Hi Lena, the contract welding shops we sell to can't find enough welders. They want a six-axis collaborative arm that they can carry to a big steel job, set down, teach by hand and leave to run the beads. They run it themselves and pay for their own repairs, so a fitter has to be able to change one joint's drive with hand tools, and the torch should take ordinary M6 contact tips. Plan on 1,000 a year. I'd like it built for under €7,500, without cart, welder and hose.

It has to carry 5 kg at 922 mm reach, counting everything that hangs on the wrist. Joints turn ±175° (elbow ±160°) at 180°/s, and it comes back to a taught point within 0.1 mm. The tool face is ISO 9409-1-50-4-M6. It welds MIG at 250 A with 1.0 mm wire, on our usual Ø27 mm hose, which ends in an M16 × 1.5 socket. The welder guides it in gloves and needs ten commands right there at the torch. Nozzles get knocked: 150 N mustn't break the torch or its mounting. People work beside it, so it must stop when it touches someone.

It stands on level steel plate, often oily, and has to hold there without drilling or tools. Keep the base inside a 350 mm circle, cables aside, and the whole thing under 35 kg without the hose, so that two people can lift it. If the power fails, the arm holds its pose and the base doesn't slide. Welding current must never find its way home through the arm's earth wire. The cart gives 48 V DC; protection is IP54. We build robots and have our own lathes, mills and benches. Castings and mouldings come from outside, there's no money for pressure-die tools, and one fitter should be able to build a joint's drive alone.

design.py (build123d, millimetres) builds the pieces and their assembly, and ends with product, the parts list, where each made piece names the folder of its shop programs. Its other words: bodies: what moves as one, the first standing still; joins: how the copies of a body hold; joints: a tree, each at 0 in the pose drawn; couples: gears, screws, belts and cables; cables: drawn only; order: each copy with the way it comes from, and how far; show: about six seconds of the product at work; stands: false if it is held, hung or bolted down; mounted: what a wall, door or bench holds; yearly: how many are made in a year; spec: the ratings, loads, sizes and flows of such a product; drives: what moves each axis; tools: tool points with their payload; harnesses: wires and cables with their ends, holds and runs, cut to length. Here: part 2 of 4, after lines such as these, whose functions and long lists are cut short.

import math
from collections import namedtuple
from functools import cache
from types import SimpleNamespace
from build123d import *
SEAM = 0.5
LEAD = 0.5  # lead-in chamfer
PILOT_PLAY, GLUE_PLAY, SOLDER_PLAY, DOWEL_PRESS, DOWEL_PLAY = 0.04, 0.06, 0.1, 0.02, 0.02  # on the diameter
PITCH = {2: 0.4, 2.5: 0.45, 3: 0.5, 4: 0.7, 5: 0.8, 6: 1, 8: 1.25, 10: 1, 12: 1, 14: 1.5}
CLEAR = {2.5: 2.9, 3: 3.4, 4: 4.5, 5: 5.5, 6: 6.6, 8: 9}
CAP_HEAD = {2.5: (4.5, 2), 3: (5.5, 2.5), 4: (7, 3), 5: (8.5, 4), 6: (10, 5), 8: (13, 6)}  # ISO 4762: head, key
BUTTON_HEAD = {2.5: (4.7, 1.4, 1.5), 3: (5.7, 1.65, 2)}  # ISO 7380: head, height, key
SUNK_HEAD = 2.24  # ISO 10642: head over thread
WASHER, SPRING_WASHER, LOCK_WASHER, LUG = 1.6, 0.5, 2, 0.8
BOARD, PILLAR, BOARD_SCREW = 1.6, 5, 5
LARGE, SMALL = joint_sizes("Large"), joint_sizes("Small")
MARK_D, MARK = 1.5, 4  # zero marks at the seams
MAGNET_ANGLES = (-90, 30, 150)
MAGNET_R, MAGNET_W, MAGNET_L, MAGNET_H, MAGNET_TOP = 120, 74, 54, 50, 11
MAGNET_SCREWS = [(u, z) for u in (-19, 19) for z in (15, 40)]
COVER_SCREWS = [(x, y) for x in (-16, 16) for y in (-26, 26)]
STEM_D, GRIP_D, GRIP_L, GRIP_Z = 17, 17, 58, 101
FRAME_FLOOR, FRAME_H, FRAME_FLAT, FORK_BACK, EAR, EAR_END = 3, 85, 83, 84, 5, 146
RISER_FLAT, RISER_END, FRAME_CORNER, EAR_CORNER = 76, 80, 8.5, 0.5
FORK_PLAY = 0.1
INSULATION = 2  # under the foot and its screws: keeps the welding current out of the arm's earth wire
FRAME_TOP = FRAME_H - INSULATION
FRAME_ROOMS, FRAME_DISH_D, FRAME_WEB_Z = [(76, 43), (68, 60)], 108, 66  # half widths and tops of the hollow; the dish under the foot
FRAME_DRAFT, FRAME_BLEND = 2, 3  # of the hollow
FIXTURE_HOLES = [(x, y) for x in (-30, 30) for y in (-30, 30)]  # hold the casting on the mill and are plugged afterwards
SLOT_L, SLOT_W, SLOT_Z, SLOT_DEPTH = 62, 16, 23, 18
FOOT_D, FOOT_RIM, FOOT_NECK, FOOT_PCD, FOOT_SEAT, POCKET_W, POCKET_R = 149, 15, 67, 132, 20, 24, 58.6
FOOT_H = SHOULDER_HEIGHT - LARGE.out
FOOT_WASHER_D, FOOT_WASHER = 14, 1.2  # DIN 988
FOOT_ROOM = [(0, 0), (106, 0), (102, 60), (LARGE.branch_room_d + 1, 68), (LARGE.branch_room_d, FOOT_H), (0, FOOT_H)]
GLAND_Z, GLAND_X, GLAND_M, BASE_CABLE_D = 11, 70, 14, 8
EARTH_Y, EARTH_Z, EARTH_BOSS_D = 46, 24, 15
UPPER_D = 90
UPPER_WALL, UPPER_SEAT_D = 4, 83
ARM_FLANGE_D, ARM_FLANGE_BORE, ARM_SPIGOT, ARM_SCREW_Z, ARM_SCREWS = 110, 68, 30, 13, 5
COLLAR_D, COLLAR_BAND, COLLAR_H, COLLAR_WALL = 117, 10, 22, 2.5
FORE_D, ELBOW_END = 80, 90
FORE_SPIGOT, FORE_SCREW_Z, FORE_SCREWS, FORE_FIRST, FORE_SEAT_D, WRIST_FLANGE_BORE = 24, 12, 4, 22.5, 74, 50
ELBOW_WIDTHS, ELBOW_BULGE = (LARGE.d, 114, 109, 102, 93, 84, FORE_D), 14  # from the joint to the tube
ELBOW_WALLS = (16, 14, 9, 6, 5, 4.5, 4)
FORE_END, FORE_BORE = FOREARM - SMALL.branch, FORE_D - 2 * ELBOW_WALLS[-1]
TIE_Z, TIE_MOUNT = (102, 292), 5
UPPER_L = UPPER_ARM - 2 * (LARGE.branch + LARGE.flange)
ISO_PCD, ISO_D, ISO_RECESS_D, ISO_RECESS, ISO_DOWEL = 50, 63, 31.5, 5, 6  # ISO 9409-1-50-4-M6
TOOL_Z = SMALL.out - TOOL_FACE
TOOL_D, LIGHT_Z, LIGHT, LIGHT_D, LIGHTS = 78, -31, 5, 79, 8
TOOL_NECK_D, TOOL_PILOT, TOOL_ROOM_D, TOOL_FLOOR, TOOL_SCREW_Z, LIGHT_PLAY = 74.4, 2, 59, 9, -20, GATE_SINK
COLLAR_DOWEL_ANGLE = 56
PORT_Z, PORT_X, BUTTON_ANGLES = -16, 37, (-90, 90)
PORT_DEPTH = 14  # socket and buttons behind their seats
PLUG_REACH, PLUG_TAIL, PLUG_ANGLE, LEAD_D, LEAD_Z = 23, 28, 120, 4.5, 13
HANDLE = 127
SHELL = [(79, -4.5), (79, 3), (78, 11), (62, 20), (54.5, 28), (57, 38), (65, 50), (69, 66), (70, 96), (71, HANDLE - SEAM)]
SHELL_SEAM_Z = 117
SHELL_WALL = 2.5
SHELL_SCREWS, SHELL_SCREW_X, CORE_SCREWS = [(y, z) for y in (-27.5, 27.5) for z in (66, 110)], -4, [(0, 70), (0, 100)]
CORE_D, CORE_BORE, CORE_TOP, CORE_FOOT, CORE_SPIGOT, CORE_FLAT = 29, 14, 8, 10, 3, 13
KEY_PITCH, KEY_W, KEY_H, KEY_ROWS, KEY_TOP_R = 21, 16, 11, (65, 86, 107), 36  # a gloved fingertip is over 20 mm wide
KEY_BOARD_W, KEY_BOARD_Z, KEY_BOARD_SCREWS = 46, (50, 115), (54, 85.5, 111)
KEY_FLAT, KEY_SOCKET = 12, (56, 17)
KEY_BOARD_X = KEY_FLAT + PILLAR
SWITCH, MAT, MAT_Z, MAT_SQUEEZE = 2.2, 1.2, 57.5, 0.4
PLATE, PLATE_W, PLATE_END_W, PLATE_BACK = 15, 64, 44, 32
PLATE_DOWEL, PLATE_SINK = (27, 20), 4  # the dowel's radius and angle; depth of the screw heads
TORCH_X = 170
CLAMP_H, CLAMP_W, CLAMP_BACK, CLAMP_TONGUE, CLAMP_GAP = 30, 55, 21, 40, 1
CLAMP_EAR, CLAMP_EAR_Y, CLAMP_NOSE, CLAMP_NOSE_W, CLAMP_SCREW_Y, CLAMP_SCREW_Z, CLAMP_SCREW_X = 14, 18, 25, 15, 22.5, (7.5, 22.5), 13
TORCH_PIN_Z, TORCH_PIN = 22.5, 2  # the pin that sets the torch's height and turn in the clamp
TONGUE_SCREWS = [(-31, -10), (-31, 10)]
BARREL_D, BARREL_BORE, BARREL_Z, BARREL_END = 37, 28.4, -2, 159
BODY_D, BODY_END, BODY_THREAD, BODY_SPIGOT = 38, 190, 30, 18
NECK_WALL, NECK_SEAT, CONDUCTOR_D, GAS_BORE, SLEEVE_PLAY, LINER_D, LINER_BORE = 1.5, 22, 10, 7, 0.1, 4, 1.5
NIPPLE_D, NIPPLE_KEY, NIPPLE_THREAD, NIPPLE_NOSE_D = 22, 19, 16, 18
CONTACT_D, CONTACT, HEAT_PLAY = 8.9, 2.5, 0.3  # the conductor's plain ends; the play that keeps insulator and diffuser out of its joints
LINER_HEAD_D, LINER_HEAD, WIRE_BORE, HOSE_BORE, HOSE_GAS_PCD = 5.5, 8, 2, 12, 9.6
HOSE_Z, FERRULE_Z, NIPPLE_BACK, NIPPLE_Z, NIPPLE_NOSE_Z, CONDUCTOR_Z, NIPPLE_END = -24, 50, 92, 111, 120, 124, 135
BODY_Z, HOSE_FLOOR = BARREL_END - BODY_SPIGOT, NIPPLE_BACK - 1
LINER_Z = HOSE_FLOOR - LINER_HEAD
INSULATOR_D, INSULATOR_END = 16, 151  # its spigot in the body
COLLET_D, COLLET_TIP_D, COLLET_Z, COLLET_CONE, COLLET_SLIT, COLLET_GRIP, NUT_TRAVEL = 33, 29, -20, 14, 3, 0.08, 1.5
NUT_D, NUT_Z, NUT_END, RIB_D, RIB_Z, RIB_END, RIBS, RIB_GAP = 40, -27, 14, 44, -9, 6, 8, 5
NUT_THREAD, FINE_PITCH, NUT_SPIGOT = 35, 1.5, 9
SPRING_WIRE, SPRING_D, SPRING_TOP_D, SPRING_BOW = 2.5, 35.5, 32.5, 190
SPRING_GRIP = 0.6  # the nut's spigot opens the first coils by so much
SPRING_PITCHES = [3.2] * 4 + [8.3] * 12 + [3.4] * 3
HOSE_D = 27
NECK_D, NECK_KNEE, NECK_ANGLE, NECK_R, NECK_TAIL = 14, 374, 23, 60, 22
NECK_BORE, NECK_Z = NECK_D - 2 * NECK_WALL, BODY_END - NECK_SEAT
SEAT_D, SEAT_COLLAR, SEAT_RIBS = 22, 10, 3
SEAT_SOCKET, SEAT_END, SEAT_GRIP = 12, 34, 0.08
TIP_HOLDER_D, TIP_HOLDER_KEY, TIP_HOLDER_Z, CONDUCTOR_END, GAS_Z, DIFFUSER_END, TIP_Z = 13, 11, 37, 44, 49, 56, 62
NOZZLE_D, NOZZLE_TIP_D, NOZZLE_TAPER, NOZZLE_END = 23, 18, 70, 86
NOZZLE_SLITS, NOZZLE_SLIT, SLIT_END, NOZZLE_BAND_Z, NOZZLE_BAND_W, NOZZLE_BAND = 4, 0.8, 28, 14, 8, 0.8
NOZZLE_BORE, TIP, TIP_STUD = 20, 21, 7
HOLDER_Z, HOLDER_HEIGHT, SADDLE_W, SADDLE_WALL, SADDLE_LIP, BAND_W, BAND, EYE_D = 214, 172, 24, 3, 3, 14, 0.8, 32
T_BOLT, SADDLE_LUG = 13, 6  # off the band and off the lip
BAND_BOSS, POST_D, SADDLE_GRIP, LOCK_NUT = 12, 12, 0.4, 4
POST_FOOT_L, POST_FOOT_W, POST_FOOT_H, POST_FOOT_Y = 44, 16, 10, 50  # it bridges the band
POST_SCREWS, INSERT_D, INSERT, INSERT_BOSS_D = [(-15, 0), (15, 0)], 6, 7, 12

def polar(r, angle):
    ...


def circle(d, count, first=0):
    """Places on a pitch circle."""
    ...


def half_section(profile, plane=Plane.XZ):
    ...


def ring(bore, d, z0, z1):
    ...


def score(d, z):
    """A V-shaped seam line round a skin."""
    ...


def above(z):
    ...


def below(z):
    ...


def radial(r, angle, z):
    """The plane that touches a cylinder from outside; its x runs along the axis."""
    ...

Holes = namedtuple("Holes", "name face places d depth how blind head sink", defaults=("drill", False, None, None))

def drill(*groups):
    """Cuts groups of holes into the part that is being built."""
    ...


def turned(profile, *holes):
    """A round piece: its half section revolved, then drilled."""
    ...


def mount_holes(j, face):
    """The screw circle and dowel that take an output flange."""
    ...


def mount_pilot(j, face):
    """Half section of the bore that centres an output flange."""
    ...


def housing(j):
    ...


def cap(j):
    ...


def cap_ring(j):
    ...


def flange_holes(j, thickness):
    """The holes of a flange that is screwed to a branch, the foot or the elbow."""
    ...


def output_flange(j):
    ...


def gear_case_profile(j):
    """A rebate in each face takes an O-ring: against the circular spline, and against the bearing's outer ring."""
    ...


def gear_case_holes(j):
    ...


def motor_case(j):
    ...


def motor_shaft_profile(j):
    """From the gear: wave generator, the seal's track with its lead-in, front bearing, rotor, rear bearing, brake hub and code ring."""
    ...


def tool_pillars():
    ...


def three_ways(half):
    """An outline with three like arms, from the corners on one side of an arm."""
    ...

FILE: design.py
def frame_plan():
    inner, outer = (MAGNET_W + FORK_PLAY) / 2, MAGNET_W / 2 + EAR
    root = 2 * FRAME_FLAT - outer * math.tan(math.radians(60))
    with BuildSketch() as plan:
        Polygon(*three_ways([(root, outer), (EAR_END, outer), (EAR_END, inner), (FORK_BACK, inner)]), align=None)
        fillet([v for v in plan.vertices() if math.hypot(v.X, v.Y) < MAGNET_R], FRAME_CORNER)
        fillet([v for v in plan.vertices() if math.hypot(v.X, v.Y) > EAR_END], EAR_CORNER)
    return plan.sketch


def riser_plan():
    with BuildSketch() as plan:
        Polygon(*three_ways([(RISER_END, (2 * RISER_FLAT - RISER_END) / math.tan(math.radians(60)))]), align=None)
        fillet(plan.vertices(), FRAME_CORNER)
    return plan.sketch


def frame_room():
    with BuildPart() as room:
        for flat, top in FRAME_ROOMS:
            with BuildSketch() as plan:
                RegularPolygon(flat, 6, major_radius=False)
                fillet(plan.vertices(), 10)
            extrude(amount=top, taper=FRAME_DRAFT)
            fillet(room.edges().group_by(Axis.Z)[-1], FRAME_BLEND)
        step = room.faces().filter_by(Plane.XY).sort_by(Axis.Z)[-2]
        fillet(step.inner_wires()[0].edges(), FRAME_BLEND)
    return room.part


def frame_dish():
    return turned([(0, FRAME_WEB_Z), (FRAME_DISH_D - 2, FRAME_WEB_Z, 3), (FRAME_DISH_D, FRAME_H + 5), (0, FRAME_H + 5)])


def ear_faces():
    """The outer faces of the six ears."""
    return [(Plane(Rot(0, 0, angle) * Plane((MAGNET_R, side * (MAGNET_W / 2 + EAR), 0), (-side, 0, 0), (0, side, 0)).location)) for angle in MAGNET_ANGLES for side in (-1, 1)]


def frame_holes():
    return [Holes("foot screws", above(FRAME_TOP), circle(FOOT_PCD, 4, 45), 8, 17, "tap", True),
            Holes("foot dowels", above(FRAME_TOP), circle(FOOT_PCD, 2, 90), 8 - DOWEL_PRESS, 11, "ream", True),
            *[Holes("magnet screws", face, MAGNET_SCREWS, CLEAR[6], EAR) for face in ear_faces()]]


def fixture_holes():
    return Holes("fixture holes", above(FRAME_WEB_Z), FIXTURE_HOLES, CLEAR[6], FRAME_WEB_Z - FRAME_ROOMS[-1][1])


def make_blanking_plug():
    """Keeps dust out of the foot. Its shank is squeezed in the hole, and its barb opens under the web."""
    d, web = 1.15 * fixture_holes().d, fixture_holes().depth
    return turned([(0, -web - 2), (d - 2, -web - 2), (d + 1, -web), (d, -web), (d, 0), (10, 0), (10, 1.5, LEAD), (0, 1.5)])


def slot_faces():
    return [radial(FRAME_FLAT, angle + 60, SLOT_Z) for angle in MAGNET_ANGLES]


def make_frame():
    with BuildPart() as piece:
        extrude(Pos(0, 0, FRAME_FLOOR) * frame_plan(), MAGNET_H - FRAME_FLOOR, (0, 0, 1))
        extrude(Pos(0, 0, MAGNET_H) * riser_plan(), FRAME_TOP - MAGNET_H, (0, 0, 1))
        add([frame_room(), frame_dish()], mode=Mode.SUBTRACT)
        with BuildSketch(*slot_faces()):
            SlotOverall(SLOT_L, SLOT_W, rotation=90)
        extrude(amount=-SLOT_DEPTH, mode=Mode.SUBTRACT)
        drill(fixture_holes(), *frame_holes())
    return piece.part


def magnet_holes():
    return [*[Holes("magnet screws", Plane((0, side * MAGNET_W / 2, 0), (-side, 0, 0), (0, side, 0)), MAGNET_SCREWS, 6, 10) for side in (-1, 1)],
            Holes("cover screws", above(MAGNET_H), COVER_SCREWS, 4, 6)]


def make_magnet():
    with BuildPart() as piece:
        with BuildSketch():
            RectangleRounded(MAGNET_L, MAGNET_W, 1)
        extrude(amount=MAGNET_H)
        with BuildSketch(Plane.YZ):  # the groove between the poles
            with Locations((0, -22)):
                Circle(27)
        extrude(amount=MAGNET_L, both=True, mode=Mode.SUBTRACT)
        revolve(half_section([(0, 10), (44.2, 10), (44.2, 45.1), (STEM_D + 0.1, 45.1), (STEM_D + 0.1, MAGNET_H), (0, MAGNET_H)]), Axis.Z, mode=Mode.SUBTRACT)
        drill(*magnet_holes(), Holes("spare threads", Plane.YZ.offset(MAGNET_L / 2), [(-30, 26), (30, 26)], 6, 8))
    return piece.part


def make_magnet_cover():
    top = MAGNET_H + MAGNET_TOP
    with BuildPart() as piece:
        with BuildSketch(above(MAGNET_H)):
            RectangleRounded(MAGNET_L, MAGNET_W, 2)
        extrude(amount=MAGNET_TOP)
        fillet(piece.edges().group_by(Axis.Z)[-1], 1)
        drill(Holes("stem", above(top), [(0, 0)], STEM_D + 1, MAGNET_TOP, head=(STEM_D + 4, 4)),
              Holes("cover screws", above(top), COVER_SCREWS, CLEAR[4], MAGNET_TOP, sink=SUNK_HEAD * 4 + 0.4))
    return piece.part


def make_magnet_handle():
    with BuildPart() as piece:
        revolve(half_section([(0, 10.1), (44, 10.1), (44, 45), (STEM_D, 45), (STEM_D, GRIP_Z - 12), (STEM_D - 3, GRIP_Z - 9), (STEM_D - 3, GRIP_Z), (0, GRIP_Z)]), Axis.Z)
        grip = [(0, -GRIP_L / 2), (GRIP_D, -GRIP_L / 2, 1.5), (GRIP_D, GRIP_L / 2, 1.5), (0, GRIP_L / 2)]
        revolve(half_section(grip, above(GRIP_Z)), Axis((0, 0, GRIP_Z), (0, 1, 0)))
        with Locations((0, 0, MAGNET_H + MAGNET_TOP + 12)):  # the stem's cross pin
            Cylinder(2.5, STEM_D + 2, rotation=(0, 90, 0))
    return piece.part


def insulating_plate_holes():
    return [Holes("foot screws", above(INSULATION), circle(FOOT_PCD, 4, 45), CLEAR[8], INSULATION, "mill"), Holes("foot dowels", above(INSULATION), circle(FOOT_PCD, 2, 90), 8.2, INSULATION, "mill")]


def make_insulating_plate():
    with BuildPart() as piece:
        with BuildSketch():
            Circle(FOOT_D / 2)
        extrude(amount=INSULATION)
        drill(*insulating_plate_holes())
    return piece.part


def make_foot_bush():
    return turned([(8.1, -FOOT_SEAT - 1), (8.9, -FOOT_SEAT - 1), (8.9, 0), (FOOT_WASHER_D, 0), (FOOT_WASHER_D, INSULATION), (8.1, INSULATION)])


def foot_holes():
    return [*mount_holes(LARGE, above(FOOT_H)),
            Holes("zero mark", above(FOOT_H), [(-LARGE.d / 2 - 0.2, 0)], MARK_D, MARK, "mill", True),
            Holes("foot screws", below(0), circle(FOOT_PCD, 4, 45), CLEAR[8], FOOT_SEAT),
            Holes("foot dowels", below(0), circle(FOOT_PCD, 2, 90), 8.05, 8, "ream", True),
            Holes("earth screw", below(EARTH_Z), [(0, -EARTH_Y)], 4, 9, "tap", True),
            Holes("gland seat", radial(FOOT_D / 2, 0, GLAND_Z), [(0, 0)], 20, FOOT_D / 2 - GLAND_X, "mill", True),
            Holes("gland", radial(GLAND_X, 0, GLAND_Z), [(0, 0)], GLAND_M, 9, "tap", True),
            Holes("cable", radial(GLAND_X, 0, GLAND_Z), [(0, 0)], BASE_CABLE_D + 2, 20)]


def foot_blank(stock=0):
    with BuildPart() as blank:
        revolve(half_section([(0, 0), (FOOT_D, 0), (FOOT_D - 1, FOOT_RIM), (LARGE.d + 0.8, FOOT_NECK), (LARGE.d, FOOT_H), (0, FOOT_H)], Plane.YZ), Axis.Z)
        fillet(blank.edges().filter_by(GeomType.CIRCLE).filter_by_position(Axis.Z, FOOT_RIM - 1, FOOT_NECK + 1), 12)
        revolve(half_section(FOOT_ROOM), Axis.Z, mode=Mode.SUBTRACT)
        with Locations((0, EARTH_Y, EARTH_Z)):
            Cone(EARTH_BOSS_D / 2, EARTH_BOSS_D / 2 + 1.6, FOOT_H - EARTH_Z, align=(Align.CENTER, Align.CENTER, Align.MIN))
        if stock:
            ends = blank.faces().filter_by(Plane.XY).sort_by(Axis.Z)
            for face in (ends[0], ends[-1]):
                extrude(face, stock)
    return blank.part


def foot_pockets():
    with BuildSketch(above(FOOT_SEAT)) as sketch:
        with PolarLocations(POCKET_R + POCKET_W / 2 + 10, 4, 45):
            SlotCenterToCenter(20, POCKET_W)
    return sketch.sketch


def make_foot():
    with BuildPart() as piece:
        add(foot_blank())
        extrude(foot_pockets(), FOOT_H, mode=Mode.SUBTRACT)
        revolve(mount_pilot(LARGE, above(FOOT_H)), Axis.Z, mode=Mode.SUBTRACT)
        drill(*foot_holes())
    return piece.part


def make_gland():
    with BuildPart() as piece:
        revolve(half_section([(0, -7), (GLAND_M, -7), (GLAND_M, 0), (15, 0), (15, 9, 1.5), (0, 9)]), Axis.Z)
        with BuildSketch():
            RegularPolygon(8, 6, major_radius=False, rotation=30)
        extrude(amount=6)
        Hole(BASE_CABLE_D / 2)
    return piece.part


# ======== Upper arm and forearm

def cross_holes(d, wall, z, count, first, m, tapped):
    """Radial screws that tie a tube to its spigot."""
    faces = [radial(d / 2, first + 360 * k / count, z) for k in range(count)]
    return [Holes("tube screws", face, [(0, 0)], m, wall + 0.5, "tap") if tapped else Holes("tube screws", face, [(0, 0)], CLEAR[m], wall + 0.5, sink=SUNK_HEAD * m + 0.4) for face in faces]


def arm_flange_profile():
    j, spigot_d = LARGE, UPPER_SEAT_D - 2 * GLUE_PLAY
    return [(ARM_FLANGE_BORE, -j.pilot, 1), (j.pilot_d - PILOT_PLAY, -j.pilot, LEAD), (j.pilot_d - PILOT_PLAY, 0), (ARM_FLANGE_D, 0), (ARM_FLANGE_D, j.flange, LEAD),
            (spigot_d, j.flange), (spigot_d, j.flange + ARM_SPIGOT, 1), (ARM_FLANGE_BORE, j.flange + ARM_SPIGOT, 1)]


def arm_flange_holes():
    return [*flange_holes(LARGE, LARGE.flange), *cross_holes(UPPER_SEAT_D, (UPPER_SEAT_D - ARM_FLANGE_BORE) / 2, ARM_SCREW_Z, ARM_SCREWS, 0, 4, True)]


def upper_tube_profile():
    end = [(UPPER_D - 2 * UPPER_WALL, ARM_SPIGOT + 1), (UPPER_SEAT_D, ARM_SPIGOT + 1), (UPPER_SEAT_D, 0, LEAD), (UPPER_D, 0, 0.3)]
    return end + [(d, UPPER_L - z, *bevel) for d, z, *bevel in end[::-1]]


def upper_tube_holes():
    z = ARM_SCREW_Z - LARGE.flange
    return [holes for at in (z, UPPER_L - z) for holes in cross_holes(UPPER_D, UPPER_WALL, at, ARM_SCREWS, 0, 4, False)]


def collar_profile():
    lip_d = 0.98 * UPPER_D  # grips the tube
    return [(COLLAR_D - 2 * COLLAR_WALL, 0), (COLLAR_D, 0), (COLLAR_D - 0.4, COLLAR_BAND, 0.6), (UPPER_D + 3, COLLAR_H), (lip_d, COLLAR_H), (lip_d + 0.1, COLLAR_H - 2), (COLLAR_D - 2 * COLLAR_WALL - 0.4, COLLAR_BAND - 1)]


def elbow_loft(hollow=False):
    """The quarter bend, which narrows from the joint's diameter to the forearm's. x is the elbow's axis, z the forearm's."""
    sections = []
    for k, (width, wall) in enumerate(zip(ELBOW_WIDTHS, ELBOW_WALLS)):
        c, s = polar(1, 90 * k / (len(ELBOW_WIDTHS) - 1))
        inner, outer = (Vector(LARGE.branch - (LARGE.branch - side * FORE_D / 2) * s, 0, ELBOW_END - (ELBOW_END - side * LARGE.d / 2) * c) for side in (1, -1))
        outer += (outer - inner).normalized() * ELBOW_BULGE * (2 * s * c) ** 3
        across, wall = inner - outer, wall * hollow
        plane = Plane((inner + outer) / 2, across, across.cross(Vector(0, 1, 0)))
        is_round = abs(across.length - width) < 0.01
        sections.append(Wire.make_circle(width / 2 - wall, plane) if is_round else Wire.make_ellipse(across.length / 2 - wall, width / 2 - wall, plane))
    return Solid.make_loft(sections)


ELBOW_FACE = Plane((LARGE.branch, 0, 0), (0, 0, 1), (1, 0, 0))
FORE_SPIGOT_D = FORE_SEAT_D - GLUE_PLAY


def forearm_screw_holes():
    return cross_holes(FORE_D, (FORE_D - FORE_SEAT_D) / 2, FORE_END - FORE_SCREW_Z, FORE_SCREWS, FORE_FIRST, 3, False)


def forearm_holes():
    return [*mount_holes(LARGE, ELBOW_FACE), Holes("zero mark", ELBOW_FACE, [(LARGE.d / 2 + 0.2, 0)], MARK_D, MARK, "mill", True)]


def make_forearm():
    seat_z = FORE_END - FORE_SPIGOT - 5
    with BuildPart() as piece:
        add(elbow_loft())
        add(elbow_loft(hollow=True), mode=Mode.SUBTRACT)
        revolve(half_section([(FORE_BORE, ELBOW_END), (FORE_D, ELBOW_END), (FORE_D, FORE_END), (FORE_SEAT_D, FORE_END, LEAD), (FORE_SEAT_D, seat_z), (FORE_BORE, seat_z)]), Axis.Z)
        revolve(half_section(score(FORE_D, ELBOW_END + 1)), Axis.Z, mode=Mode.SUBTRACT)
        revolve(mount_pilot(LARGE, ELBOW_FACE), Axis.X, mode=Mode.SUBTRACT)
        drill(*forearm_holes(), *forearm_screw_holes())
    return piece.part


def wrist_flange_profile():
    j = SMALL
    return [(WRIST_FLANGE_BORE, -j.pilot, 1), (j.pilot_d - PILOT_PLAY, -j.pilot, LEAD), (j.pilot_d - PILOT_PLAY, 0), (FORE_SPIGOT_D, 0), (FORE_SPIGOT_D, FORE_SPIGOT, LEAD), (WRIST_FLANGE_BORE, FORE_SPIGOT, 1)]


def wrist_flange_holes():
    screws, dowel = flange_holes(SMALL, FORE_SPIGOT)
    dowel = dowel._replace(face=below(0), places=[(x, -y) for x, y in dowel.places], depth=SMALL.dowel / 2 + 1, blind=True)
    return [screws, dowel, *cross_holes(FORE_SPIGOT_D, (FORE_SPIGOT_D - WRIST_FLANGE_BORE) / 2, FORE_SCREW_Z, FORE_SCREWS, -FORE_FIRST, 3, True)]


# ======== Tool end

def tool_screws():
    return circle(SMALL.flange_pcd, LIGHTS, 180 / LIGHTS)


def collar_dowel():
    """Ties the tool face's locating hole to the zero of J6."""
    return polar(SMALL.flange_pcd / 2, COLLAR_DOWEL_ANGLE)


def tool_collar_profile():
    return [(SMALL.pilot_d, TOOL_Z, LEAD), (SMALL.d, TOOL_Z, 0.3), (SMALL.d, LIGHT_Z, 0.3), (TOOL_NECK_D, LIGHT_Z, LEAD), (TOOL_NECK_D, LIGHT_Z - TOOL_PILOT), (SMALL.pilot_d, LIGHT_Z - TOOL_PILOT)]


def tool_collar_holes():
    thickness = LIGHT_Z - TOOL_PILOT - TOOL_Z
    return [*mount_holes(SMALL, below(TOOL_Z)), Holes("tool flange screws", below(TOOL_Z), tool_screws(), 3, thickness, "tap"),
            Holes("collar dowel", above(LIGHT_Z - TOOL_PILOT), [collar_dowel()], SMALL.dowel_d - DOWEL_PRESS, SMALL.dowel / 2, "ream", True),
            Holes("zero mark", below(TOOL_Z), [(SMALL.d / 2 + 0.2, 0)], MARK_D, MARK, "mill", True)]


def tool_flange_profile():
    top, neck_d, register_d = LIGHT_Z - TOOL_PILOT, TOOL_NECK_D - PILOT_PLAY, ISO_D - 0.02
    return [(0, -TOOL_FLOOR), (TOOL_ROOM_D, -TOOL_FLOOR), (TOOL_ROOM_D, top, LEAD), (neck_d, top, LEAD), (neck_d, LIGHT_Z + LIGHT), (TOOL_D, LIGHT_Z + LIGHT), (TOOL_D, -ISO_RECESS, LEAD),
            (register_d, -ISO_RECESS), (register_d, 0, LEAD), (ISO_RECESS_D, 0, LEAD), (ISO_RECESS_D, -ISO_RECESS), (0, -ISO_RECESS)]


def tool_flange_holes():
    ports, (x, y) = (0, *BUTTON_ANGLES), collar_dowel()
    return [Holes("tool screws", above(0), circle(ISO_PCD, 4, 45), 6, TOOL_FLOOR, "tap"),
            Holes("tool dowel", above(0), [(ISO_PCD / 2, 0)], ISO_DOWEL, 6, "ream", True),
            Holes("tool flange screws", above(0), tool_screws(), CLEAR[3], TOOL_PILOT - LIGHT_Z, head=(6, -TOOL_SCREW_Z)),
            Holes("collar dowel", below(LIGHT_Z - TOOL_PILOT), [(x, -y)], SMALL.dowel_d + DOWEL_PLAY, SMALL.dowel / 2 + 1, "ream", True),
            Holes("pillars", below(-TOOL_FLOOR), tool_pillars(), SMALL.small_m, 6, "tap", True),
            *[Holes("light holes", radial(TOOL_NECK_D / 2, 360 * k / LIGHTS, LIGHT_Z + LIGHT / 2), [(0, 0)], 3.5, 8.5) for k in range(LIGHTS)],
            *[Holes("port seat", radial(TOOL_D / 2, angle, PORT_Z), [(0, 0)], 16, TOOL_D / 2 - PORT_X, "mill", True) for angle in ports],
            *[Holes("port", radial(PORT_X, angle, PORT_Z), [(0, 0)], 12, 8.5, "tap") for angle in ports]]


def light_ring_profile():
    return [(TOOL_NECK_D + 0.7, LIGHT_PLAY), (LIGHT_D, LIGHT_PLAY), (LIGHT_D - 0.8, LIGHT), (TOOL_NECK_D + 0.55, LIGHT)]


def make_tool_socket():
    """M12 A-coded panel socket, IEC 61076-2-101."""
    return turned([(0, -PORT_DEPTH), (10, -PORT_DEPTH), (10, -8), (12, -8), (12, 0), (15, 0), (15, 6, LEAD), (12, 6), (12, 1), (0, 1)])


def make_tool_plug():
    """Angled M12 plug; its lead leaves along x."""
    with BuildPart() as piece:
        revolve(half_section([(0, 1), (12, 1), (12, 6), (14.5, 6), (14.5, 14), (13, 14), (13, PLUG_REACH + 7, 2.5), (0, PLUG_REACH + 7)]), Axis.Z)
        tail = [(0, 0), (11, 0), (10.5, 18), (8.5, 19), (8, PLUG_TAIL, LEAD), (0, PLUG_TAIL)]
        revolve(half_section(tail, Plane((0, 0, PLUG_REACH), (0, -1, 0), (0, 0, 1))), Axis((0, 0, PLUG_REACH), (1, 0, 0)))
    return piece.part


def make_tool_button():
    return turned([(0, -PORT_DEPTH), (10, -PORT_DEPTH), (10, -8), (12, -8), (12, 0), (14, 0), (14, 2, 0.6), (10, 2), (10, 1), (9, 1), (9, 2.2, LEAD), (0, 2.2)])


# ======== Teaching handle and bracket

def handle_core_profile():
    spigot_d, end = ISO_RECESS_D - PILOT_PLAY, HANDLE + CORE_SPIGOT
    return [(CORE_BORE, -CORE_SPIGOT), (spigot_d, -CORE_SPIGOT, LEAD), (spigot_d, 0), (ISO_D, 0, LEAD), (ISO_D, CORE_TOP), (CORE_D, CORE_TOP), (CORE_D, HANDLE - CORE_FOOT),
            (ISO_D, HANDLE - CORE_FOOT), (ISO_D, HANDLE, LEAD), (spigot_d, HANDLE), (spigot_d, end, LEAD), (CORE_BORE, end)]


def handle_core_holes():
    return [Holes("tool screws", below(0), circle(ISO_PCD, 4, 45), CLEAR[6], CORE_TOP),
            Holes("tool dowel", below(0), [(ISO_PCD / 2, 0)], ISO_DOWEL - DOWEL_PRESS, CORE_TOP, "ream"),
            Holes("ways for screws and driver", above(HANDLE), circle(ISO_PCD, 4, 45), 10.5, CORE_FOOT),
            Holes("plate screws", above(HANDLE), circle(ISO_PCD, 4), 6, CORE_FOOT, "tap"),
            Holes("plate dowel", above(HANDLE), [polar(*PLATE_DOWEL)], LARGE.dowel_d - DOWEL_PRESS, LARGE.dowel / 2, "ream", True),
            Holes("pillar seats", radial(CORE_D / 2, 0, 0), [(z, 0) for z in KEY_BOARD_SCREWS], 8, CORE_D / 2 - KEY_FLAT, "mill", True),
            Holes("pillars", radial(KEY_FLAT, 0, 0), [(z, 0) for z in KEY_BOARD_SCREWS], SMALL.small_m, KEY_FLAT - CORE_BORE / 2 + 0.5, "tap"),
            Holes("shell seats", radial(CORE_D / 2, 180, 0), [(z, y) for y, z in CORE_SCREWS], 10, CORE_D / 2 - CORE_FLAT, "mill", True),
            Holes("shell screws", radial(CORE_FLAT, 180, 0), [(z, y) for y, z in CORE_SCREWS], 3, CORE_FLAT - CORE_BORE / 2 + 0.5, "tap")]


def shell_section(wall=0):
    """Half section of the handle's waisted skin, or of the room inside it."""
    with BuildSketch(Plane.YZ) as sketch:
        with BuildLine():
            skin = Edge.make_spline([Vector(d / 2, z) for d, z in SHELL])
            points = [skin @ (k / 24) - Vector(wall / abs((skin % (k / 24)).Y), 0) for k in range(25)]
            Spline(*points)
            Polyline(points[-1], (0, points[-1].Y), (0, points[0].Y), points[0])
        make_face()
    return sketch.sketch


def shell_seam():
    (d0, z0), (d1, z1) = SHELL[-2:]
    return half_section(score(d0 + (d1 - d0) * (SHELL_SEAM_Z - z0) / (z1 - z0), SHELL_SEAM_Z), Plane.YZ)


def mat_outline(x, inset=0):
    with BuildSketch(Plane.YZ.offset(x)) as sketch:
        with Locations((0, (KEY_BOARD_Z[1] + MAT_Z) / 2)):
            RectangleRounded(KEY_BOARD_W - 1 - 2 * inset, KEY_BOARD_Z[1] - MAT_Z - 2 * inset, 2 if inset else 3)
    return sketch.sketch


def key_places():
    """Middle of each key as (y, z)."""
    low, *rows = KEY_ROWS
    return [(0, low)] + [(side * KEY_PITCH / 2, z) for z in rows for side in (-1, 1)]


def key_outlines(x, grow):
    """The keys as seen from the front: a single one and two pairs. The board's screws lie between the pairs."""
    with BuildSketch(Plane.YZ.offset(x)) as sketch:
        with Locations(*key_places()):
            RectangleRounded(KEY_W + 2 * grow, KEY_H + 2 * grow, 3 + grow)
    return sketch.sketch.faces().sort_by(lambda face: (round(face.center().Z), round(face.center().Y)))


def key_windows():
    return [Solid.make_loft([near.outer_wire(), far.outer_wire()]) for near, far in zip(key_outlines(KEY_BOARD_X + 5, 0.55), key_outlines(KEY_TOP_R + 1, 0.25))]


def shell_ends(side):
    """The drafted planes in which a half ends, each looking inward."""
    return [Plane((0, 0, z + 0.01 * inward), z_dir=(-0.01 * side, 0, inward)) for z, inward in ((SHELL[0][1], 1), (SHELL[-1][1], -1))]


def shell_half(side):
    """The front (1) or back (-1) half, with the ribs that stand on the core and the bosses for the screws."""
    axis = Axis((0, 0, 0), (0, 0, -side))
    with BuildPart() as piece:
        with BuildSketch(Plane.YZ):
            with Locations(*SHELL_SCREWS):
                Circle(3.2 if side > 0 else 4.4)
        extrude(amount=side * 28, taper=-1)
        if side < 0:
            with BuildSketch(Plane.YZ.offset(-CORE_FLAT)):
                with Locations(*CORE_SCREWS):
                    Circle(4.6)
            extrude(amount=-28, taper=-1)
        else:  # the rib that squeezes the key mat's rim on to its board
            rib_x = KEY_BOARD_X + BOARD + SWITCH + MAT - MAT_SQUEEZE
            extrude(mat_outline(rib_x), 15, taper=-0.7)
            extrude(mat_outline(rib_x, MAT), 15, taper=0.7, mode=Mode.SUBTRACT)
        revolve(shell_section(0.8), axis, 180, mode=Mode.INTERSECT)
        revolve(shell_section() - shell_section(SHELL_WALL), axis, 180)
        revolve(shell_seam(), axis, 180, mode=Mode.SUBTRACT)
        for z, d in ((CORE_TOP / 2, SHELL[0][0]), (HANDLE - CORE_FOOT / 2, SHELL[-1][0])):
            revolve(half_section([(ISO_D, z - 0.7), (d - 3, z - 1.2), (d - 3, z + 1.2), (ISO_D, z + 0.7)], Plane.YZ), axis, 180)
        with BuildSketch(radial(ISO_D / 2 - 4, -90, LEAD_Z)):
            Circle(LEAD_D / 2 + 1.25)
        extrude(amount=20, mode=Mode.SUBTRACT)
        for end in shell_ends(side):
            split(bisect_by=end)
    return piece.part


def make_front_shell():
    with BuildPart() as piece:
        add(shell_half(1))
        add(key_windows(), mode=Mode.SUBTRACT)
        with BuildSketch(Plane.YZ):
            with Locations(*SHELL_SCREWS):
                Circle(1.2)
        extrude(amount=16, taper=0.5, mode=Mode.SUBTRACT)
    return piece.part

def screw_wells():
    """The wells of the shell screws, open toward the back."""
    profile = [(0, 0), (3.3, 0), (3.4, -SHELL_SCREW_X), (6, -SHELL_SCREW_X), (7, 32), (0, 32)]
    return [Plane((x, y, z), (0, 0, 1), (-1, 0, 0)) * turned(profile) for x, places in ((0, SHELL_SCREWS), (-CORE_FLAT, CORE_SCREWS)) for y, z in places]


def make_back_shell():
    with BuildPart() as piece:
        add(shell_half(-1))
        add(screw_wells(), mode=Mode.SUBTRACT)
    return piece.part


def make_grommet():
    return turned([(LEAD_D, -11.5), (LEAD_D + 5, -11.5), (LEAD_D + 5, -10.5), (LEAD_D + 3.1, -10.5), (LEAD_D + 3.1, 1), (LEAD_D + 5, 1), (LEAD_D + 5, 3), (LEAD_D + 1.5, 5), (LEAD_D, 5)])


def make_keypad():
    """One silicone mat with five keys, each for a short and a long press; its rim stands on the board."""
    foot = KEY_BOARD_X + BOARD
    with BuildPart() as piece:
        extrude(key_outlines(foot + SWITCH, 0), KEY_TOP_R, (1, 0, 0))
        revolve(half_section(ring(0, 2 * KEY_TOP_R, 0, HANDLE), Plane.YZ), Axis.Z, mode=Mode.INTERSECT)
        extrude(mat_outline(foot), SWITCH + MAT)
        extrude(mat_outline(foot, MAT), SWITCH, mode=Mode.SUBTRACT)
    return piece.part


def plate_plan():
    end = TORCH_X - CLAMP_BACK
    with BuildSketch() as plan:
        half = [(-PLATE_BACK, PLATE_W / 2), (PLATE_BACK, PLATE_W / 2), (end, PLATE_END_W / 2)]
        Polygon(*[(x, -y) for x, y in half], *half[::-1], align=None)
        fillet(plan.vertices().group_by(Axis.X)[0], 16)
    return plan.sketch


def plate_holes():
    return [Holes("pilot", below(0), [(0, 0)], ISO_RECESS_D, CORE_SPIGOT + 1, "mill", True, sink=ISO_RECESS_D + 2 * LEAD),
            Holes("plate screws", below(0), circle(ISO_PCD, 4), CLEAR[6], PLATE),
            Holes("plate screw heads", above(PLATE), circle(ISO_PCD, 4), 11, PLATE_SINK, "mill", True),
            Holes("plate dowel", below(0), [polar(PLATE_DOWEL[0], -PLATE_DOWEL[1])], LARGE.dowel_d + 0.05, LARGE.dowel / 2 + 1, "ream", True),
            Holes("clamp screws", below(0), [(TORCH_X + x, y) for x, y in TONGUE_SCREWS], CLEAR[8], PLATE)]


def make_offset_plate():
    with BuildPart() as piece:
        extrude(plate_plan(), PLATE, (0, 0, 1))
        drill(*plate_holes())
    return piece.part


def jaw_plan(half):
    with BuildSketch() as plan:
        Polygon(*[(x, -y) for x, y in half], *half[::-1], align=None)
        Circle(BARREL_D / 2, mode=Mode.SUBTRACT)
    return plan.sketch


def clamp_plan():
    return jaw_plan([(-CLAMP_TONGUE, PLATE_END_W / 2 - 1), (-CLAMP_BACK + 6, CLAMP_W / 2), (-CLAMP_GAP / 2, CLAMP_W / 2)])


def clamp_screws():
    return [(side * CLAMP_SCREW_Y, z) for side in (-1, 1) for z in CLAMP_SCREW_Z]


def clamp_holes():
    return [Holes("plate screws", below(PLATE), TONGUE_SCREWS, 8, CLAMP_H - PLATE, "tap"), Holes("cap screws", Plane.YZ.offset(-CLAMP_GAP / 2), clamp_screws(), 4, 14, "tap", True),
            Holes("torch pin", Plane.YZ.offset(0.2 - BARREL_D / 2), [(0, TORCH_PIN_Z)], LARGE.dowel_d - DOWEL_PRESS, LARGE.dowel - TORCH_PIN + 0.4, "ream", True)]


def make_clamp():
    with BuildPart() as piece:
        extrude(clamp_plan(), CLAMP_H, (0, 0, 1))
        with Locations((-CLAMP_BACK, 0, 0)):  # the step that takes the plate
            Box(CLAMP_TONGUE, 2 * CLAMP_W, PLATE, align=(Align.MAX, Align.CENTER, Align.MIN), mode=Mode.SUBTRACT)
        drill(*clamp_holes())
    return piece.part


def clamp_cap_plan():
    return jaw_plan([(CLAMP_GAP / 2, CLAMP_W / 2), (CLAMP_EAR, CLAMP_W / 2), (CLAMP_NOSE, CLAMP_NOSE_W / 2)])


def clamp_cap_holes():
    return [Holes("cap screws", Plane.YZ.offset(CLAMP_SCREW_X), clamp_screws(), CLEAR[4], CLAMP_SCREW_X - CLAMP_GAP / 2)]


def make_clamp_cap():
    with BuildPart() as piece:
        extrude(clamp_cap_plan(), CLAMP_H, (0, 0, 1))
        with Locations(*[(CLAMP_SCREW_X, side * (CLAMP_EAR_Y + CLAMP_W / 2), 0) for side in (-1, 1)]):  # ledges for the screw heads
            Box(CLAMP_NOSE, CLAMP_W, CLAMP_H, align=(Align.MIN, Align.CENTER, Align.MIN), mode=Mode.SUBTRACT)
        drill(*clamp_cap_holes())
    return piece.part


# ======== Torch

def barrel_profile():
    relief, shoulder, thread_end = NUT_THREAD - 2.4, NUT_END + NUT_TRAVEL, BODY_Z - 2
    return [(BARREL_BORE, BARREL_Z, LEAD), (NUT_THREAD, BARREL_Z, 1), (NUT_THREAD, shoulder - 3), (relief, shoulder - 3), (relief, shoulder), (BARREL_D, shoulder), (BARREL_D, BARREL_END, 0.3),
            (BODY_THREAD, BARREL_END), (BODY_THREAD, thread_end), (BARREL_BORE, thread_end)]


def barrel_holes():
    return [Holes("torch pin", radial(BARREL_D / 2, 180, HANDLE + TORCH_PIN_Z), [(0, 0)], LARGE.dowel_d + 0.05, TORCH_PIN, "mill", True)]


def torch_body_profile():
    relief = BODY_THREAD - 2.4
    return [(INSULATOR_D, BODY_Z, LEAD), (BODY_THREAD, BODY_Z, 1), (BODY_THREAD, BARREL_END - 3), (relief, BARREL_END - 3), (relief, BARREL_END), (BODY_D, BARREL_END), (BODY_D, BODY_END, 1.5),
            (NECK_D + SOLDER_PLAY, BODY_END, LEAD), (NECK_D + SOLDER_PLAY, NECK_Z), (NECK_BORE, NECK_Z), (NECK_BORE, INSULATOR_END + 0.5), (INSULATOR_D, INSULATOR_END + 0.5)]


def insulator_profile():
    """Centres the conductor at the cold end. It is bonded in the body, and the nipple stays clear of it."""
    bore, d, spigot_d, z0 = CONDUCTOR_D + SLEEVE_PLAY, BARREL_BORE - 0.4, INSULATOR_D - GLUE_PLAY, NIPPLE_END + HEAT_PLAY
    return [(bore, z0), (d, z0, LEAD), (d, BODY_Z), (spigot_d, BODY_Z), (spigot_d, INSULATOR_END, LEAD), (bore, INSULATOR_END, LEAD)]


def hose_collet_profile():
    bore = HOSE_D - COLLET_GRIP
    return [(bore, COLLET_Z, 0.3), (COLLET_TIP_D, COLLET_Z), (COLLET_D, COLLET_Z + COLLET_CONE), (COLLET_D, BARREL_Z), (bore, BARREL_Z, 0.3)]


def make_hose_collet():
    """The rear nut's cone closes it on the hose, and so keeps pull and twist off the current's joints."""
    with BuildPart() as piece:
        revolve(half_section(hose_collet_profile()), Axis.Z)
        Box(COLLET_D, COLLET_SLIT, -3 * COLLET_Z, align=(Align.MIN, Align.CENTER, Align.CENTER), mode=Mode.SUBTRACT)
    return piece.part


def rear_nut_profile():
    spigot_d, top = SPRING_D - SPRING_WIRE + SPRING_GRIP, NUT_Z - NUT_SPIGOT
    cone = [(d, COLLET_Z + COLLET_CONE * (d - COLLET_TIP_D) / (COLLET_D - COLLET_TIP_D)) for d in (NUT_THREAD - 1.6, BARREL_BORE)]
    return [(BARREL_BORE, top, LEAD), (spigot_d, top, LEAD), (spigot_d, NUT_Z), (NUT_D, NUT_Z, LEAD), (NUT_D, RIB_Z), (RIB_D, RIB_Z, LEAD), (RIB_D, RIB_END, LEAD), (NUT_D, RIB_END), (NUT_D, NUT_END, LEAD),
            (NUT_THREAD, NUT_END), (NUT_THREAD, BARREL_Z - NUT_TRAVEL), (NUT_THREAD - 1.6, BARREL_Z - NUT_TRAVEL), *cone]


def rear_nut_holes():
    return [Holes("grip flutes", above(RIB_END), circle(NUT_D + RIB_GAP + 0.6, RIBS, -20), RIB_GAP, RIB_END - RIB_Z, "mill")]


def spring_points():
    """Where the wire crosses the plane that the hose bows the spring in, a half turn apart."""
    points, along, total = [], SPRING_WIRE / 2, sum(SPRING_PITCHES)
    for k, pitch in enumerate([0] + [p for p in SPRING_PITCHES for _ in range(2)]):
        along += pitch / 2
        bowed = max(along - NUT_SPIGOT, 0)
        r = SPRING_BOW + (-1) ** k * (SPRING_D - (SPRING_D - SPRING_TOP_D) * (bowed / total) ** 2) / 2
        points.append(Vector(r * math.cos(bowed / SPRING_BOW) - SPRING_BOW, 0, bowed - along - r * math.sin(bowed / SPRING_BOW)))
    return points


def make_hose_spring():
    points = spring_points()
    with BuildPart() as piece:
        with BuildLine():
            for k, ends in enumerate(zip(points, points[1:])):
                TangentArc(*ends, tangent=(0, (-1) ** k, 0))
        with BuildSketch(Plane(points[0], z_dir=(0, 1, 0))):
            Circle(SPRING_WIRE / 2)
        sweep()
    return piece.part


def bent_tube(d, bore, start, end, bevel=0):
    """A tube along the neck. start lies on the torch's axis, end on the nozzle's."""
    with BuildPart() as piece:
        with BuildLine(Plane.XZ):
            Line((0, start), (0, NECK_KNEE))
            bend = CenterArc((-NECK_R, NECK_KNEE), NECK_R, 0, NECK_ANGLE)
            Line(bend @ 1, bend @ 1 + (bend % 1) * (NECK_TAIL - SEAT_SOCKET + end))
        with BuildSketch(above(start)):
            Circle(d / 2)
            Circle(bore / 2, mode=Mode.SUBTRACT)
        sweep()
        if bevel:
            chamfer([face.outer_wire().edge() for face in piece.faces().filter_by(GeomType.PLANE)], bevel)
    return piece.part


NECK_END = Pos(-NECK_R, 0, NECK_KNEE) * Rot(0, -NECK_ANGLE, 0) * Pos(NECK_R, 0, NECK_TAIL)


def make_neck():
    return bent_tube(NECK_D, NECK_BORE, NECK_Z, SEAT_SOCKET, LEAD)


def make_neck_sleeve():
    """Keeps the welding voltage off neck and body."""
    return bent_tube(NECK_BORE - SLEEVE_PLAY, CONDUCTOR_D, INSULATOR_END, SEAT_END)


def make_conductor():
    """Carries the welding current; the gas flows between it and the liner. Nipple and tip holder are tightened on to its end faces, metal to metal."""
    with BuildPart() as piece:
        add(bent_tube(CONDUCTOR_D, GAS_BORE, CONDUCTOR_Z, CONDUCTOR_END, LEAD))
        revolve(half_section(ring(GAS_BORE, CONTACT_D, CONDUCTOR_Z - CONTACT, CONDUCTOR_Z)), Axis.Z)
        with Locations(NECK_END * Pos(0, 0, CONDUCTOR_END - SEAT_SOCKET)):
            add(turned(ring(GAS_BORE, CONTACT_D, 0, CONTACT)))
    return piece.part


def make_liner():
    """Leads the wire from the hose's end to the contact tip, and is trapped between them. Its crimped head centres it in the hose's end, and has a funnel for the wire."""
    with BuildPart() as piece:
        add(bent_tube(LINER_D, LINER_BORE, HOSE_FLOOR, TIP_Z - TIP_STUD))
        revolve(half_section([(2 * WIRE_BORE - 0.5, LINER_Z), (LINER_HEAD_D, LINER_Z, LEAD), (LINER_HEAD_D, HOSE_FLOOR, LEAD), (LINER_BORE, HOSE_FLOOR), (LINER_BORE, LINER_Z + 3)]), Axis.Z)
    return piece.part


def conductor_socket(mouth, end):
    """The thread that takes an end of the conductor, from its mouth to the floor that this end bears on."""
    core, on = CONDUCTOR_D - PITCH[CONDUCTOR_D], math.copysign(1, end - mouth)
    return [(CONDUCTOR_D, mouth), (CONDUCTOR_D, end + 0.5 * on), (core, end + 0.5 * on), (core, end + CONTACT * on), (GAS_BORE, end + CONTACT * on)]


def hose_nipple_profile():
    """The wide chamfer at its back gathers the gas from the holes round the liner's head."""
    relief = NIPPLE_THREAD - 2.4
    return [(GAS_BORE, NIPPLE_BACK, 2), (NIPPLE_THREAD, NIPPLE_BACK, 1), (NIPPLE_THREAD, NIPPLE_Z - 3), (relief, NIPPLE_Z - 3), (relief, NIPPLE_Z), (NIPPLE_D, NIPPLE_Z), (NIPPLE_D, NIPPLE_NOSE_Z, LEAD),
            (NIPPLE_NOSE_D, NIPPLE_NOSE_Z), (NIPPLE_NOSE_D, NIPPLE_END), *conductor_socket(NIPPLE_END, CONDUCTOR_Z)]


def make_hose_nipple():
    with BuildPart() as piece:
        revolve(half_section(hose_nipple_profile()), Axis.Z)
        Box(2 * NIPPLE_D, NIPPLE_KEY, 3 * NIPPLE_END, mode=Mode.INTERSECT)  # spanner flats
    return piece.part


def make_hose_end():
    """The hose's own liner ends in line with the seat of the neck's. The gas flows round both."""
    seat_d, gas_z = LINER_HEAD_D + SLEEVE_PLAY, LINER_Z - 3
    with BuildPart() as piece:
        revolve(half_section([(0, HOSE_Z), (HOSE_D, HOSE_Z), (HOSE_D, FERRULE_Z, 2), (21, FERRULE_Z), (21, NIPPLE_Z), (0, NIPPLE_Z)]), Axis.Z)
        with BuildSketch(above(NIPPLE_Z)):
            RegularPolygon(11, 6, major_radius=False)
        extrude(amount=-14)
        revolve(half_section(ring(LINER_D, HOSE_BORE, HOSE_Z, gas_z)), Axis.Z, mode=Mode.SUBTRACT)
        drill(Holes("thread", above(NIPPLE_Z), [(0, 0)], NIPPLE_THREAD, NIPPLE_Z - HOSE_FLOOR), Holes("liner seat", above(HOSE_FLOOR), [(0, 0)], seat_d, LINER_HEAD, sink=seat_d + 1.6),
              Holes("wire", above(LINER_Z), [(0, 0)], WIRE_BORE, LINER_Z - HOSE_Z), Holes("gas", above(HOSE_FLOOR), circle(HOSE_GAS_PCD, 4), 2, HOSE_FLOOR - gas_z))
    return piece.part


def nozzle_seat_profile():
    grooves = [point for k in range(1, SEAT_RIBS) for z in [k * SEAT_COLLAR / SEAT_RIBS] for point in ((SEAT_D, z - 0.7), (SEAT_D - 1.6, z), (SEAT_D, z + 0.7))]
    d, socket_d = NOZZLE_BORE + SEAT_GRIP, NECK_D + SOLDER_PLAY
    return [(socket_d, 0, LEAD), (SEAT_D, 0, 1), *grooves, (SEAT_D, SEAT_COLLAR), (d, SEAT_COLLAR), (d, SEAT_END, 1), (NECK_BORE, SEAT_END), (NECK_BORE, SEAT_SOCKET), (socket_d, SEAT_SOCKET)]


def tip_holder_profile():
    """The groove joins its gas holes to the diffuser's, however that is turned."""
    d, groove_d = TIP_HOLDER_D, TIP_HOLDER_D - 2
    return [(d, TIP_HOLDER_Z), (d, GAS_Z - 1.5), (groove_d, GAS_Z - 1.5), (groove_d, GAS_Z + 1.5), (d, GAS_Z + 1.5), (d, TIP_Z, LEAD),
            (6, TIP_Z), (6, TIP_Z - TIP_STUD - 2), (5, TIP_Z - TIP_STUD - 2), (5, GAS_Z + 2.5), (GAS_BORE, GAS_Z + 1.5), *conductor_socket(TIP_HOLDER_Z, CONDUCTOR_END)[::-1]]


def gas_holes(d):
    return [Holes("gas holes", radial(d / 2, angle, GAS_Z), [(0, 0)], 2, d / 2 - 2) for angle in (0, 90, 180, 270)]


def make_tip_holder():
    with BuildPart() as piece:
        revolve(half_section(tip_holder_profile()), Axis.Z)
        with Locations(*[(0, side * (TIP_HOLDER_KEY + TIP_HOLDER_D) / 2, DIFFUSER_END) for side in (-1, 1)]):  # spanner flats
            Box(TIP_HOLDER_D, TIP_HOLDER_D, TIP_Z, align=(Align.CENTER, Align.CENTER, Align.MIN), mode=Mode.SUBTRACT)
        drill(*gas_holes(TIP_HOLDER_D))
    return piece.part


def nozzle_band_profile():
    return ring(NOZZLE_D - NOZZLE_BAND, NOZZLE_D + NOZZLE_BAND, NOZZLE_BAND_Z, NOZZLE_BAND_Z + NOZZLE_BAND_W)


def make_nozzle():
    """Push-on nozzle: a spring band closes its slit end on the brass seat."""
    with BuildPart() as piece:
        revolve(half_section([(NOZZLE_BORE, SEAT_COLLAR, 0.3), (NOZZLE_D, SEAT_COLLAR), (NOZZLE_D, NOZZLE_TAPER), (NOZZLE_TIP_D, NOZZLE_END, 0.4), (NOZZLE_TIP_D - 3, NOZZLE_END), (NOZZLE_BORE, NOZZLE_TAPER)]), Axis.Z)
        revolve(half_section(nozzle_band_profile()), Axis.Z, mode=Mode.SUBTRACT)
        with BuildSketch(*[radial(NOZZLE_D / 2, 360 * (k + 0.5) / NOZZLE_SLITS, SLIT_END) for k in range(NOZZLE_SLITS)]):
            Circle(1)
            Rectangle(SLIT_END, NOZZLE_SLIT, align=(Align.MAX, Align.CENTER))
        extrude(amount=NOZZLE_BORE - NOZZLE_D, mode=Mode.SUBTRACT)
    return piece.part


def make_nozzle_band():
    with BuildPart() as piece:
        revolve(half_section(nozzle_band_profile(), Plane.YZ), Axis.Z, 350)
    return piece.part


def make_diffuser():
    """The tip holder keeps it on, but does not bear on it."""
    hole, bore, d, rim_d, floor = CONDUCTOR_D + 0.2, TIP_HOLDER_D + 0.2, TIP_HOLDER_D + 3, NOZZLE_BORE - 0.4, TIP_HOLDER_Z - HEAT_PLAY
    return turned([(hole, SEAT_END), (rim_d, SEAT_END), (rim_d, TIP_HOLDER_Z + 1, LEAD), (d, TIP_HOLDER_Z + 1), (d, DIFFUSER_END), (bore, DIFFUSER_END, 0.3), (bore, floor), (hole, floor)], *gas_holes(d))


def make_contact_tip():
    return turned([(1.2, TIP_Z - TIP_STUD + 1.5), (3, TIP_Z - TIP_STUD), (6, TIP_Z - TIP_STUD, LEAD), (6, TIP_Z), (8, TIP_Z), (8, TIP_Z + TIP - 6), (5, TIP_Z + TIP), (1.2, TIP_Z + TIP)])


# ======== Hose holder

def band_seat(bore, grip=0):
    """One side of a seat for the band, from the bore over the lip."""
    seat_d, w = bore + 2 * SADDLE_WALL, SADDLE_W / 2
    return [(bore - grip, w), (seat_d + 2 * SADDLE_LIP, w - 1.5), (seat_d + 2 * SADDLE_LIP, BAND_W / 2 + 1), (seat_d, BAND_W / 2 + 0.2)]


def saddle(grip):
    """Half a ring; the halves stand a little apart, so that the band squeezes them."""
    side = band_seat(FORE_D, grip)
    with BuildPart() as piece:
        revolve(half_section(side + [(d, -z) for d, z in side[::-1]]), Axis.Z, 180)
        split(bisect_by=Plane((0, SEAM, 0), z_dir=(0, 1, 0)))
        (lip_d, outer), (_, inner) = side[1:3]
        for end, lip in ((1, 1), (1, -1), (-1, 1), (-1, -1)):  # the lips rise to lugs where the halves meet
            for y, r, height, draft in ((SEAM, lip_d / 2 - 1, SADDLE_LUG + 1, 0), (2 * SADDLE_LUG, lip_d / 2 - 3, 1, 0.4)):
                with BuildSketch(Plane.XZ.offset(-y)):
                    with Locations((end * (r + height / 2), lip * (outer + inner) / 2)):
                        Rectangle(height, outer - inner - draft)
            loft()
    return piece.part


def make_arm_saddle():
    """The soft half, which grips the forearm and keeps the band taut."""
    return saddle(SADDLE_GRIP)


def make_post_saddle():
    """The rigid half. The band presses it on with about 2 kN, so that its long sole bears 40 N m from the post before an end lifts; the band itself only pulls."""
    top = radial(POST_FOOT_Y, 90, 0)
    with BuildPart() as piece:
        with BuildSketch(radial(FORE_D / 2 + SADDLE_WALL, 90, 0)):  # sole and bosses
            RectangleRounded(POST_FOOT_L, POST_FOOT_W, 6)
        extrude(amount=-2 * SADDLE_WALL, taper=-1)
        with BuildSketch(top):
            with Locations(*POST_SCREWS):
                Circle(INSERT_BOSS_D / 2)
        extrude(amount=FORE_D / 2 - POST_FOOT_Y, taper=-1)
        Box(FORE_D, 3 * FORE_D, BAND_W + 3, mode=Mode.SUBTRACT)
        Cylinder(FORE_D / 2, 2 * POST_FOOT_L, mode=Mode.SUBTRACT)
        add(saddle(0))
        drill(Holes("inserts", top, POST_SCREWS, INSERT_D, INSERT + 1))
    return piece.part


def post_foot_plan():
    with BuildSketch() as plan:
        RectangleRounded(POST_FOOT_L, POST_FOOT_W, 6)
    return plan.sketch


def post_foot_holes():
    return [Holes("post", below(0), [(0, 0)], 8, POST_FOOT_H, "tap"), Holes("saddle screws", below(0), POST_SCREWS, CLEAR[5], POST_FOOT_H)]


def make_post_foot():
    with BuildPart() as piece:
        extrude(post_foot_plan(), POST_FOOT_H)
        drill(*post_foot_holes())
    return piece.part


def make_hose_bush():
    """One goes into each end of the band, and the hose slides through both."""
    _, *lip = band_seat(EYE_D)
    return turned([(EYE_D + 0.4, SADDLE_W / 2, 1.5), *lip, (lip[-1][0] - 0.15, 0.2, LEAD), (EYE_D, 0.2)])


def eye_thread():
    return Holes("post", radial(EYE_D / 2 + SADDLE_WALL + BAND_BOSS, 90, 0), [(0, 0)], 8, BAND_BOSS - BAND)


def band_clamp(bore, boss=None):
    """Stainless band with a T-bolt at +x. boss: the thread of its boss, if it has one."""
    r = bore / 2 + SADDLE_WALL
    with BuildPart() as piece:
        Cylinder(r + BAND, BAND_W)
        with BuildSketch():  # the band's two loops
            with Locations((r + T_BOLT / 2, -8), (r + T_BOLT / 2, 8)):
                SlotCenterToCenter(T_BOLT, 10.4)
        extrude(amount=BAND_W / 2 - 0.5, both=True)
        with BuildSketch(Plane((r + T_BOLT, -18, 0), z_dir=(0, 1, 0))):
            Circle(3)
        extrude(amount=46)
        with BuildSketch(Plane((r + T_BOLT, -18, 0), (0, 0, 1), (0, 1, 0))):
            RegularPolygon(5, 6, major_radius=False)
        extrude(amount=5)
        if boss:
            with BuildSketch(boss.face):
                Circle(POST_D / 2)
            extrude(amount=-BAND_BOSS - 1)
            drill(boss)
        Hole(r)
    return piece.part


POST_Y = POST_FOOT_Y + POST_FOOT_H
POST_SPAN = HOLDER_HEIGHT - POST_Y - EYE_D / 2 - SADDLE_WALL - BAND_BOSS  # from the foot to the eye's boss
POST_L, POST_STUD = POST_SPAN - LOCK_NUT - 3, BAND_BOSS - 2


def post_profile():
    """It is screwed home on its lower shoulder; the eye is turned into line and locked by a nut."""
    end = lambda stud: [(0, -stud), (8, -stud, 0.8), (8, -2), (6.4, -2), (6.4, 0), (POST_D, 0, LEAD)]
    return end(POST_STUD) + [(d, POST_L - z, *bevel) for d, z, *bevel in end(POST_SPAN - POST_L + POST_STUD)[::-1]]


def post_holes():
    return [Holes("tommy bar", radial(POST_D / 2, 0, POST_L - 10), [(0, 0)], 4, POST_D)]


# ======== Standard parts

def socket_screw(head, m, length, key, top):
    with BuildPart() as piece:
        revolve(half_section([(0, -length), (m, -length, 0.1 * m), *head, (0, top)]), Axis.Z)
        with BuildSketch(above(top)):
            RegularPolygon(key / 2, 6, major_radius=False)
        extrude(amount=-0.4 * m, mode=Mode.SUBTRACT)
    return piece.part


@cache
def cap_screw(m, length):
    d, key = CAP_HEAD[m]
    return socket_screw([(m, 0), (d, 0), (d, m, 0.08 * m)], m, length, key, m)


@cache
def button_screw(m, length):
    d, height, key = BUTTON_HEAD[m]
    return socket_screw([(m, 0), (d, 0), (d, 0.2 * height), (0.8 * d, 0.7 * height), (0.45 * d, height)], m, length, key, height)


@cache
def sunk_screw(m, length):
    return socket_screw([(m, (1 - SUNK_HEAD) * m / 2), (SUNK_HEAD * m, 0)], m, length, m / 2 + 0.5, 0)


@cache
def set_screw(m, length):
    return socket_screw([(m, 0)], m, length, 0.45 * m, 0)


def make_lock_washer():
    """DIN 127, drawn pressed flat."""
    with BuildPart() as piece:
        revolve(half_section(ring(8.2, 14.8, 0, LOCK_WASHER)), Axis.Z, 352)
    return piece.part


def make_shell_screw():
    with BuildPart() as piece:
        revolve(half_section([(0, -13), (0.6, -13), (2.9, -10.7), (2.9, 0), (5.5, 0), (5.5, 1.4), (3.6, 2.4), (0, 2.4)]), Axis.Z)
        with BuildSketch(above(2.4)):
            Rectangle(3, 0.7)
            Rectangle(0.7, 3)
        extrude(amount=-1.3, mode=Mode.SUBTRACT)
    return piece.part


@cache
def dowel(d, length):
    return turned([(0, 0), (d, 0, 0.1 * d), (d, length, 0.1 * d), (0, length)])


@cache
def pillar(m, length):
    """Hexagon spacer with a stud below and a thread above."""
    with BuildPart() as piece:
        with BuildSketch():
            RegularPolygon(m / 2 + 1, 6, major_radius=False)
        extrude(amount=length)
        revolve(half_section(ring(0, m, -5, 0)), Axis.Z)
        drill(Holes("screw", above(length), [(0, 0)], m, min(length - 1, 6)))
    return piece.part


def make_lock_nut():
    with BuildPart() as piece:
        with BuildSketch():
            RegularPolygon(6.5, 6, major_radius=False)
        extrude(amount=LOCK_NUT)
        revolve(half_section([(8, 0), (15.2, 0, 0.9), (15.2, LOCK_NUT, 0.9), (8, LOCK_NUT)]), Axis.Z, mode=Mode.INTERSECT)
    return piece.part


def make_tie_mount():
    """Its foam pad takes the curve of the forearm's bore."""
    r = FORE_BORE / 2
    with BuildPart() as piece:
        with Locations((-r, 0, 0)):
            Box(4, 12, 19)
            Box(2 * TIE_MOUNT, 5, 9)
        with Locations((3 - r, 0, 0)):
            Box(1.8, 12, 5, mode=Mode.SUBTRACT)
        Cylinder(r, 19, mode=Mode.INTERSECT)
    return piece.part


def o_ring(bore, cord):
    with BuildPart() as piece:
        Torus((bore + cord) / 2, cord / 2)
    return piece.part


# ======== The pieces that come from the shared functions

def make_large_housing():
    return housing(LARGE)


def make_small_housing():
    return housing(SMALL)


def make_large_cap():
    return cap(LARGE)


def make_small_cap():
    return cap(SMALL)


def make_large_cap_ring():
    return cap_ring(LARGE)


def make_small_cap_ring():
    return cap_ring(SMALL)


def make_large_output_flange():
    return output_flange(LARGE)


def make_small_output_flange():
    return output_flange(SMALL)


def make_large_gear_case():
    return turned(gear_case_profile(LARGE), *gear_case_holes(LARGE))


def make_small_gear_case():
    return turned(gear_case_profile(SMALL), *gear_case_holes(SMALL))


def make_large_motor_case():
    return motor_case(LARGE)


def make_small_motor_case():
    return motor_case(SMALL)


def make_large_motor_shaft():
    return turned(motor_shaft_profile(LARGE))
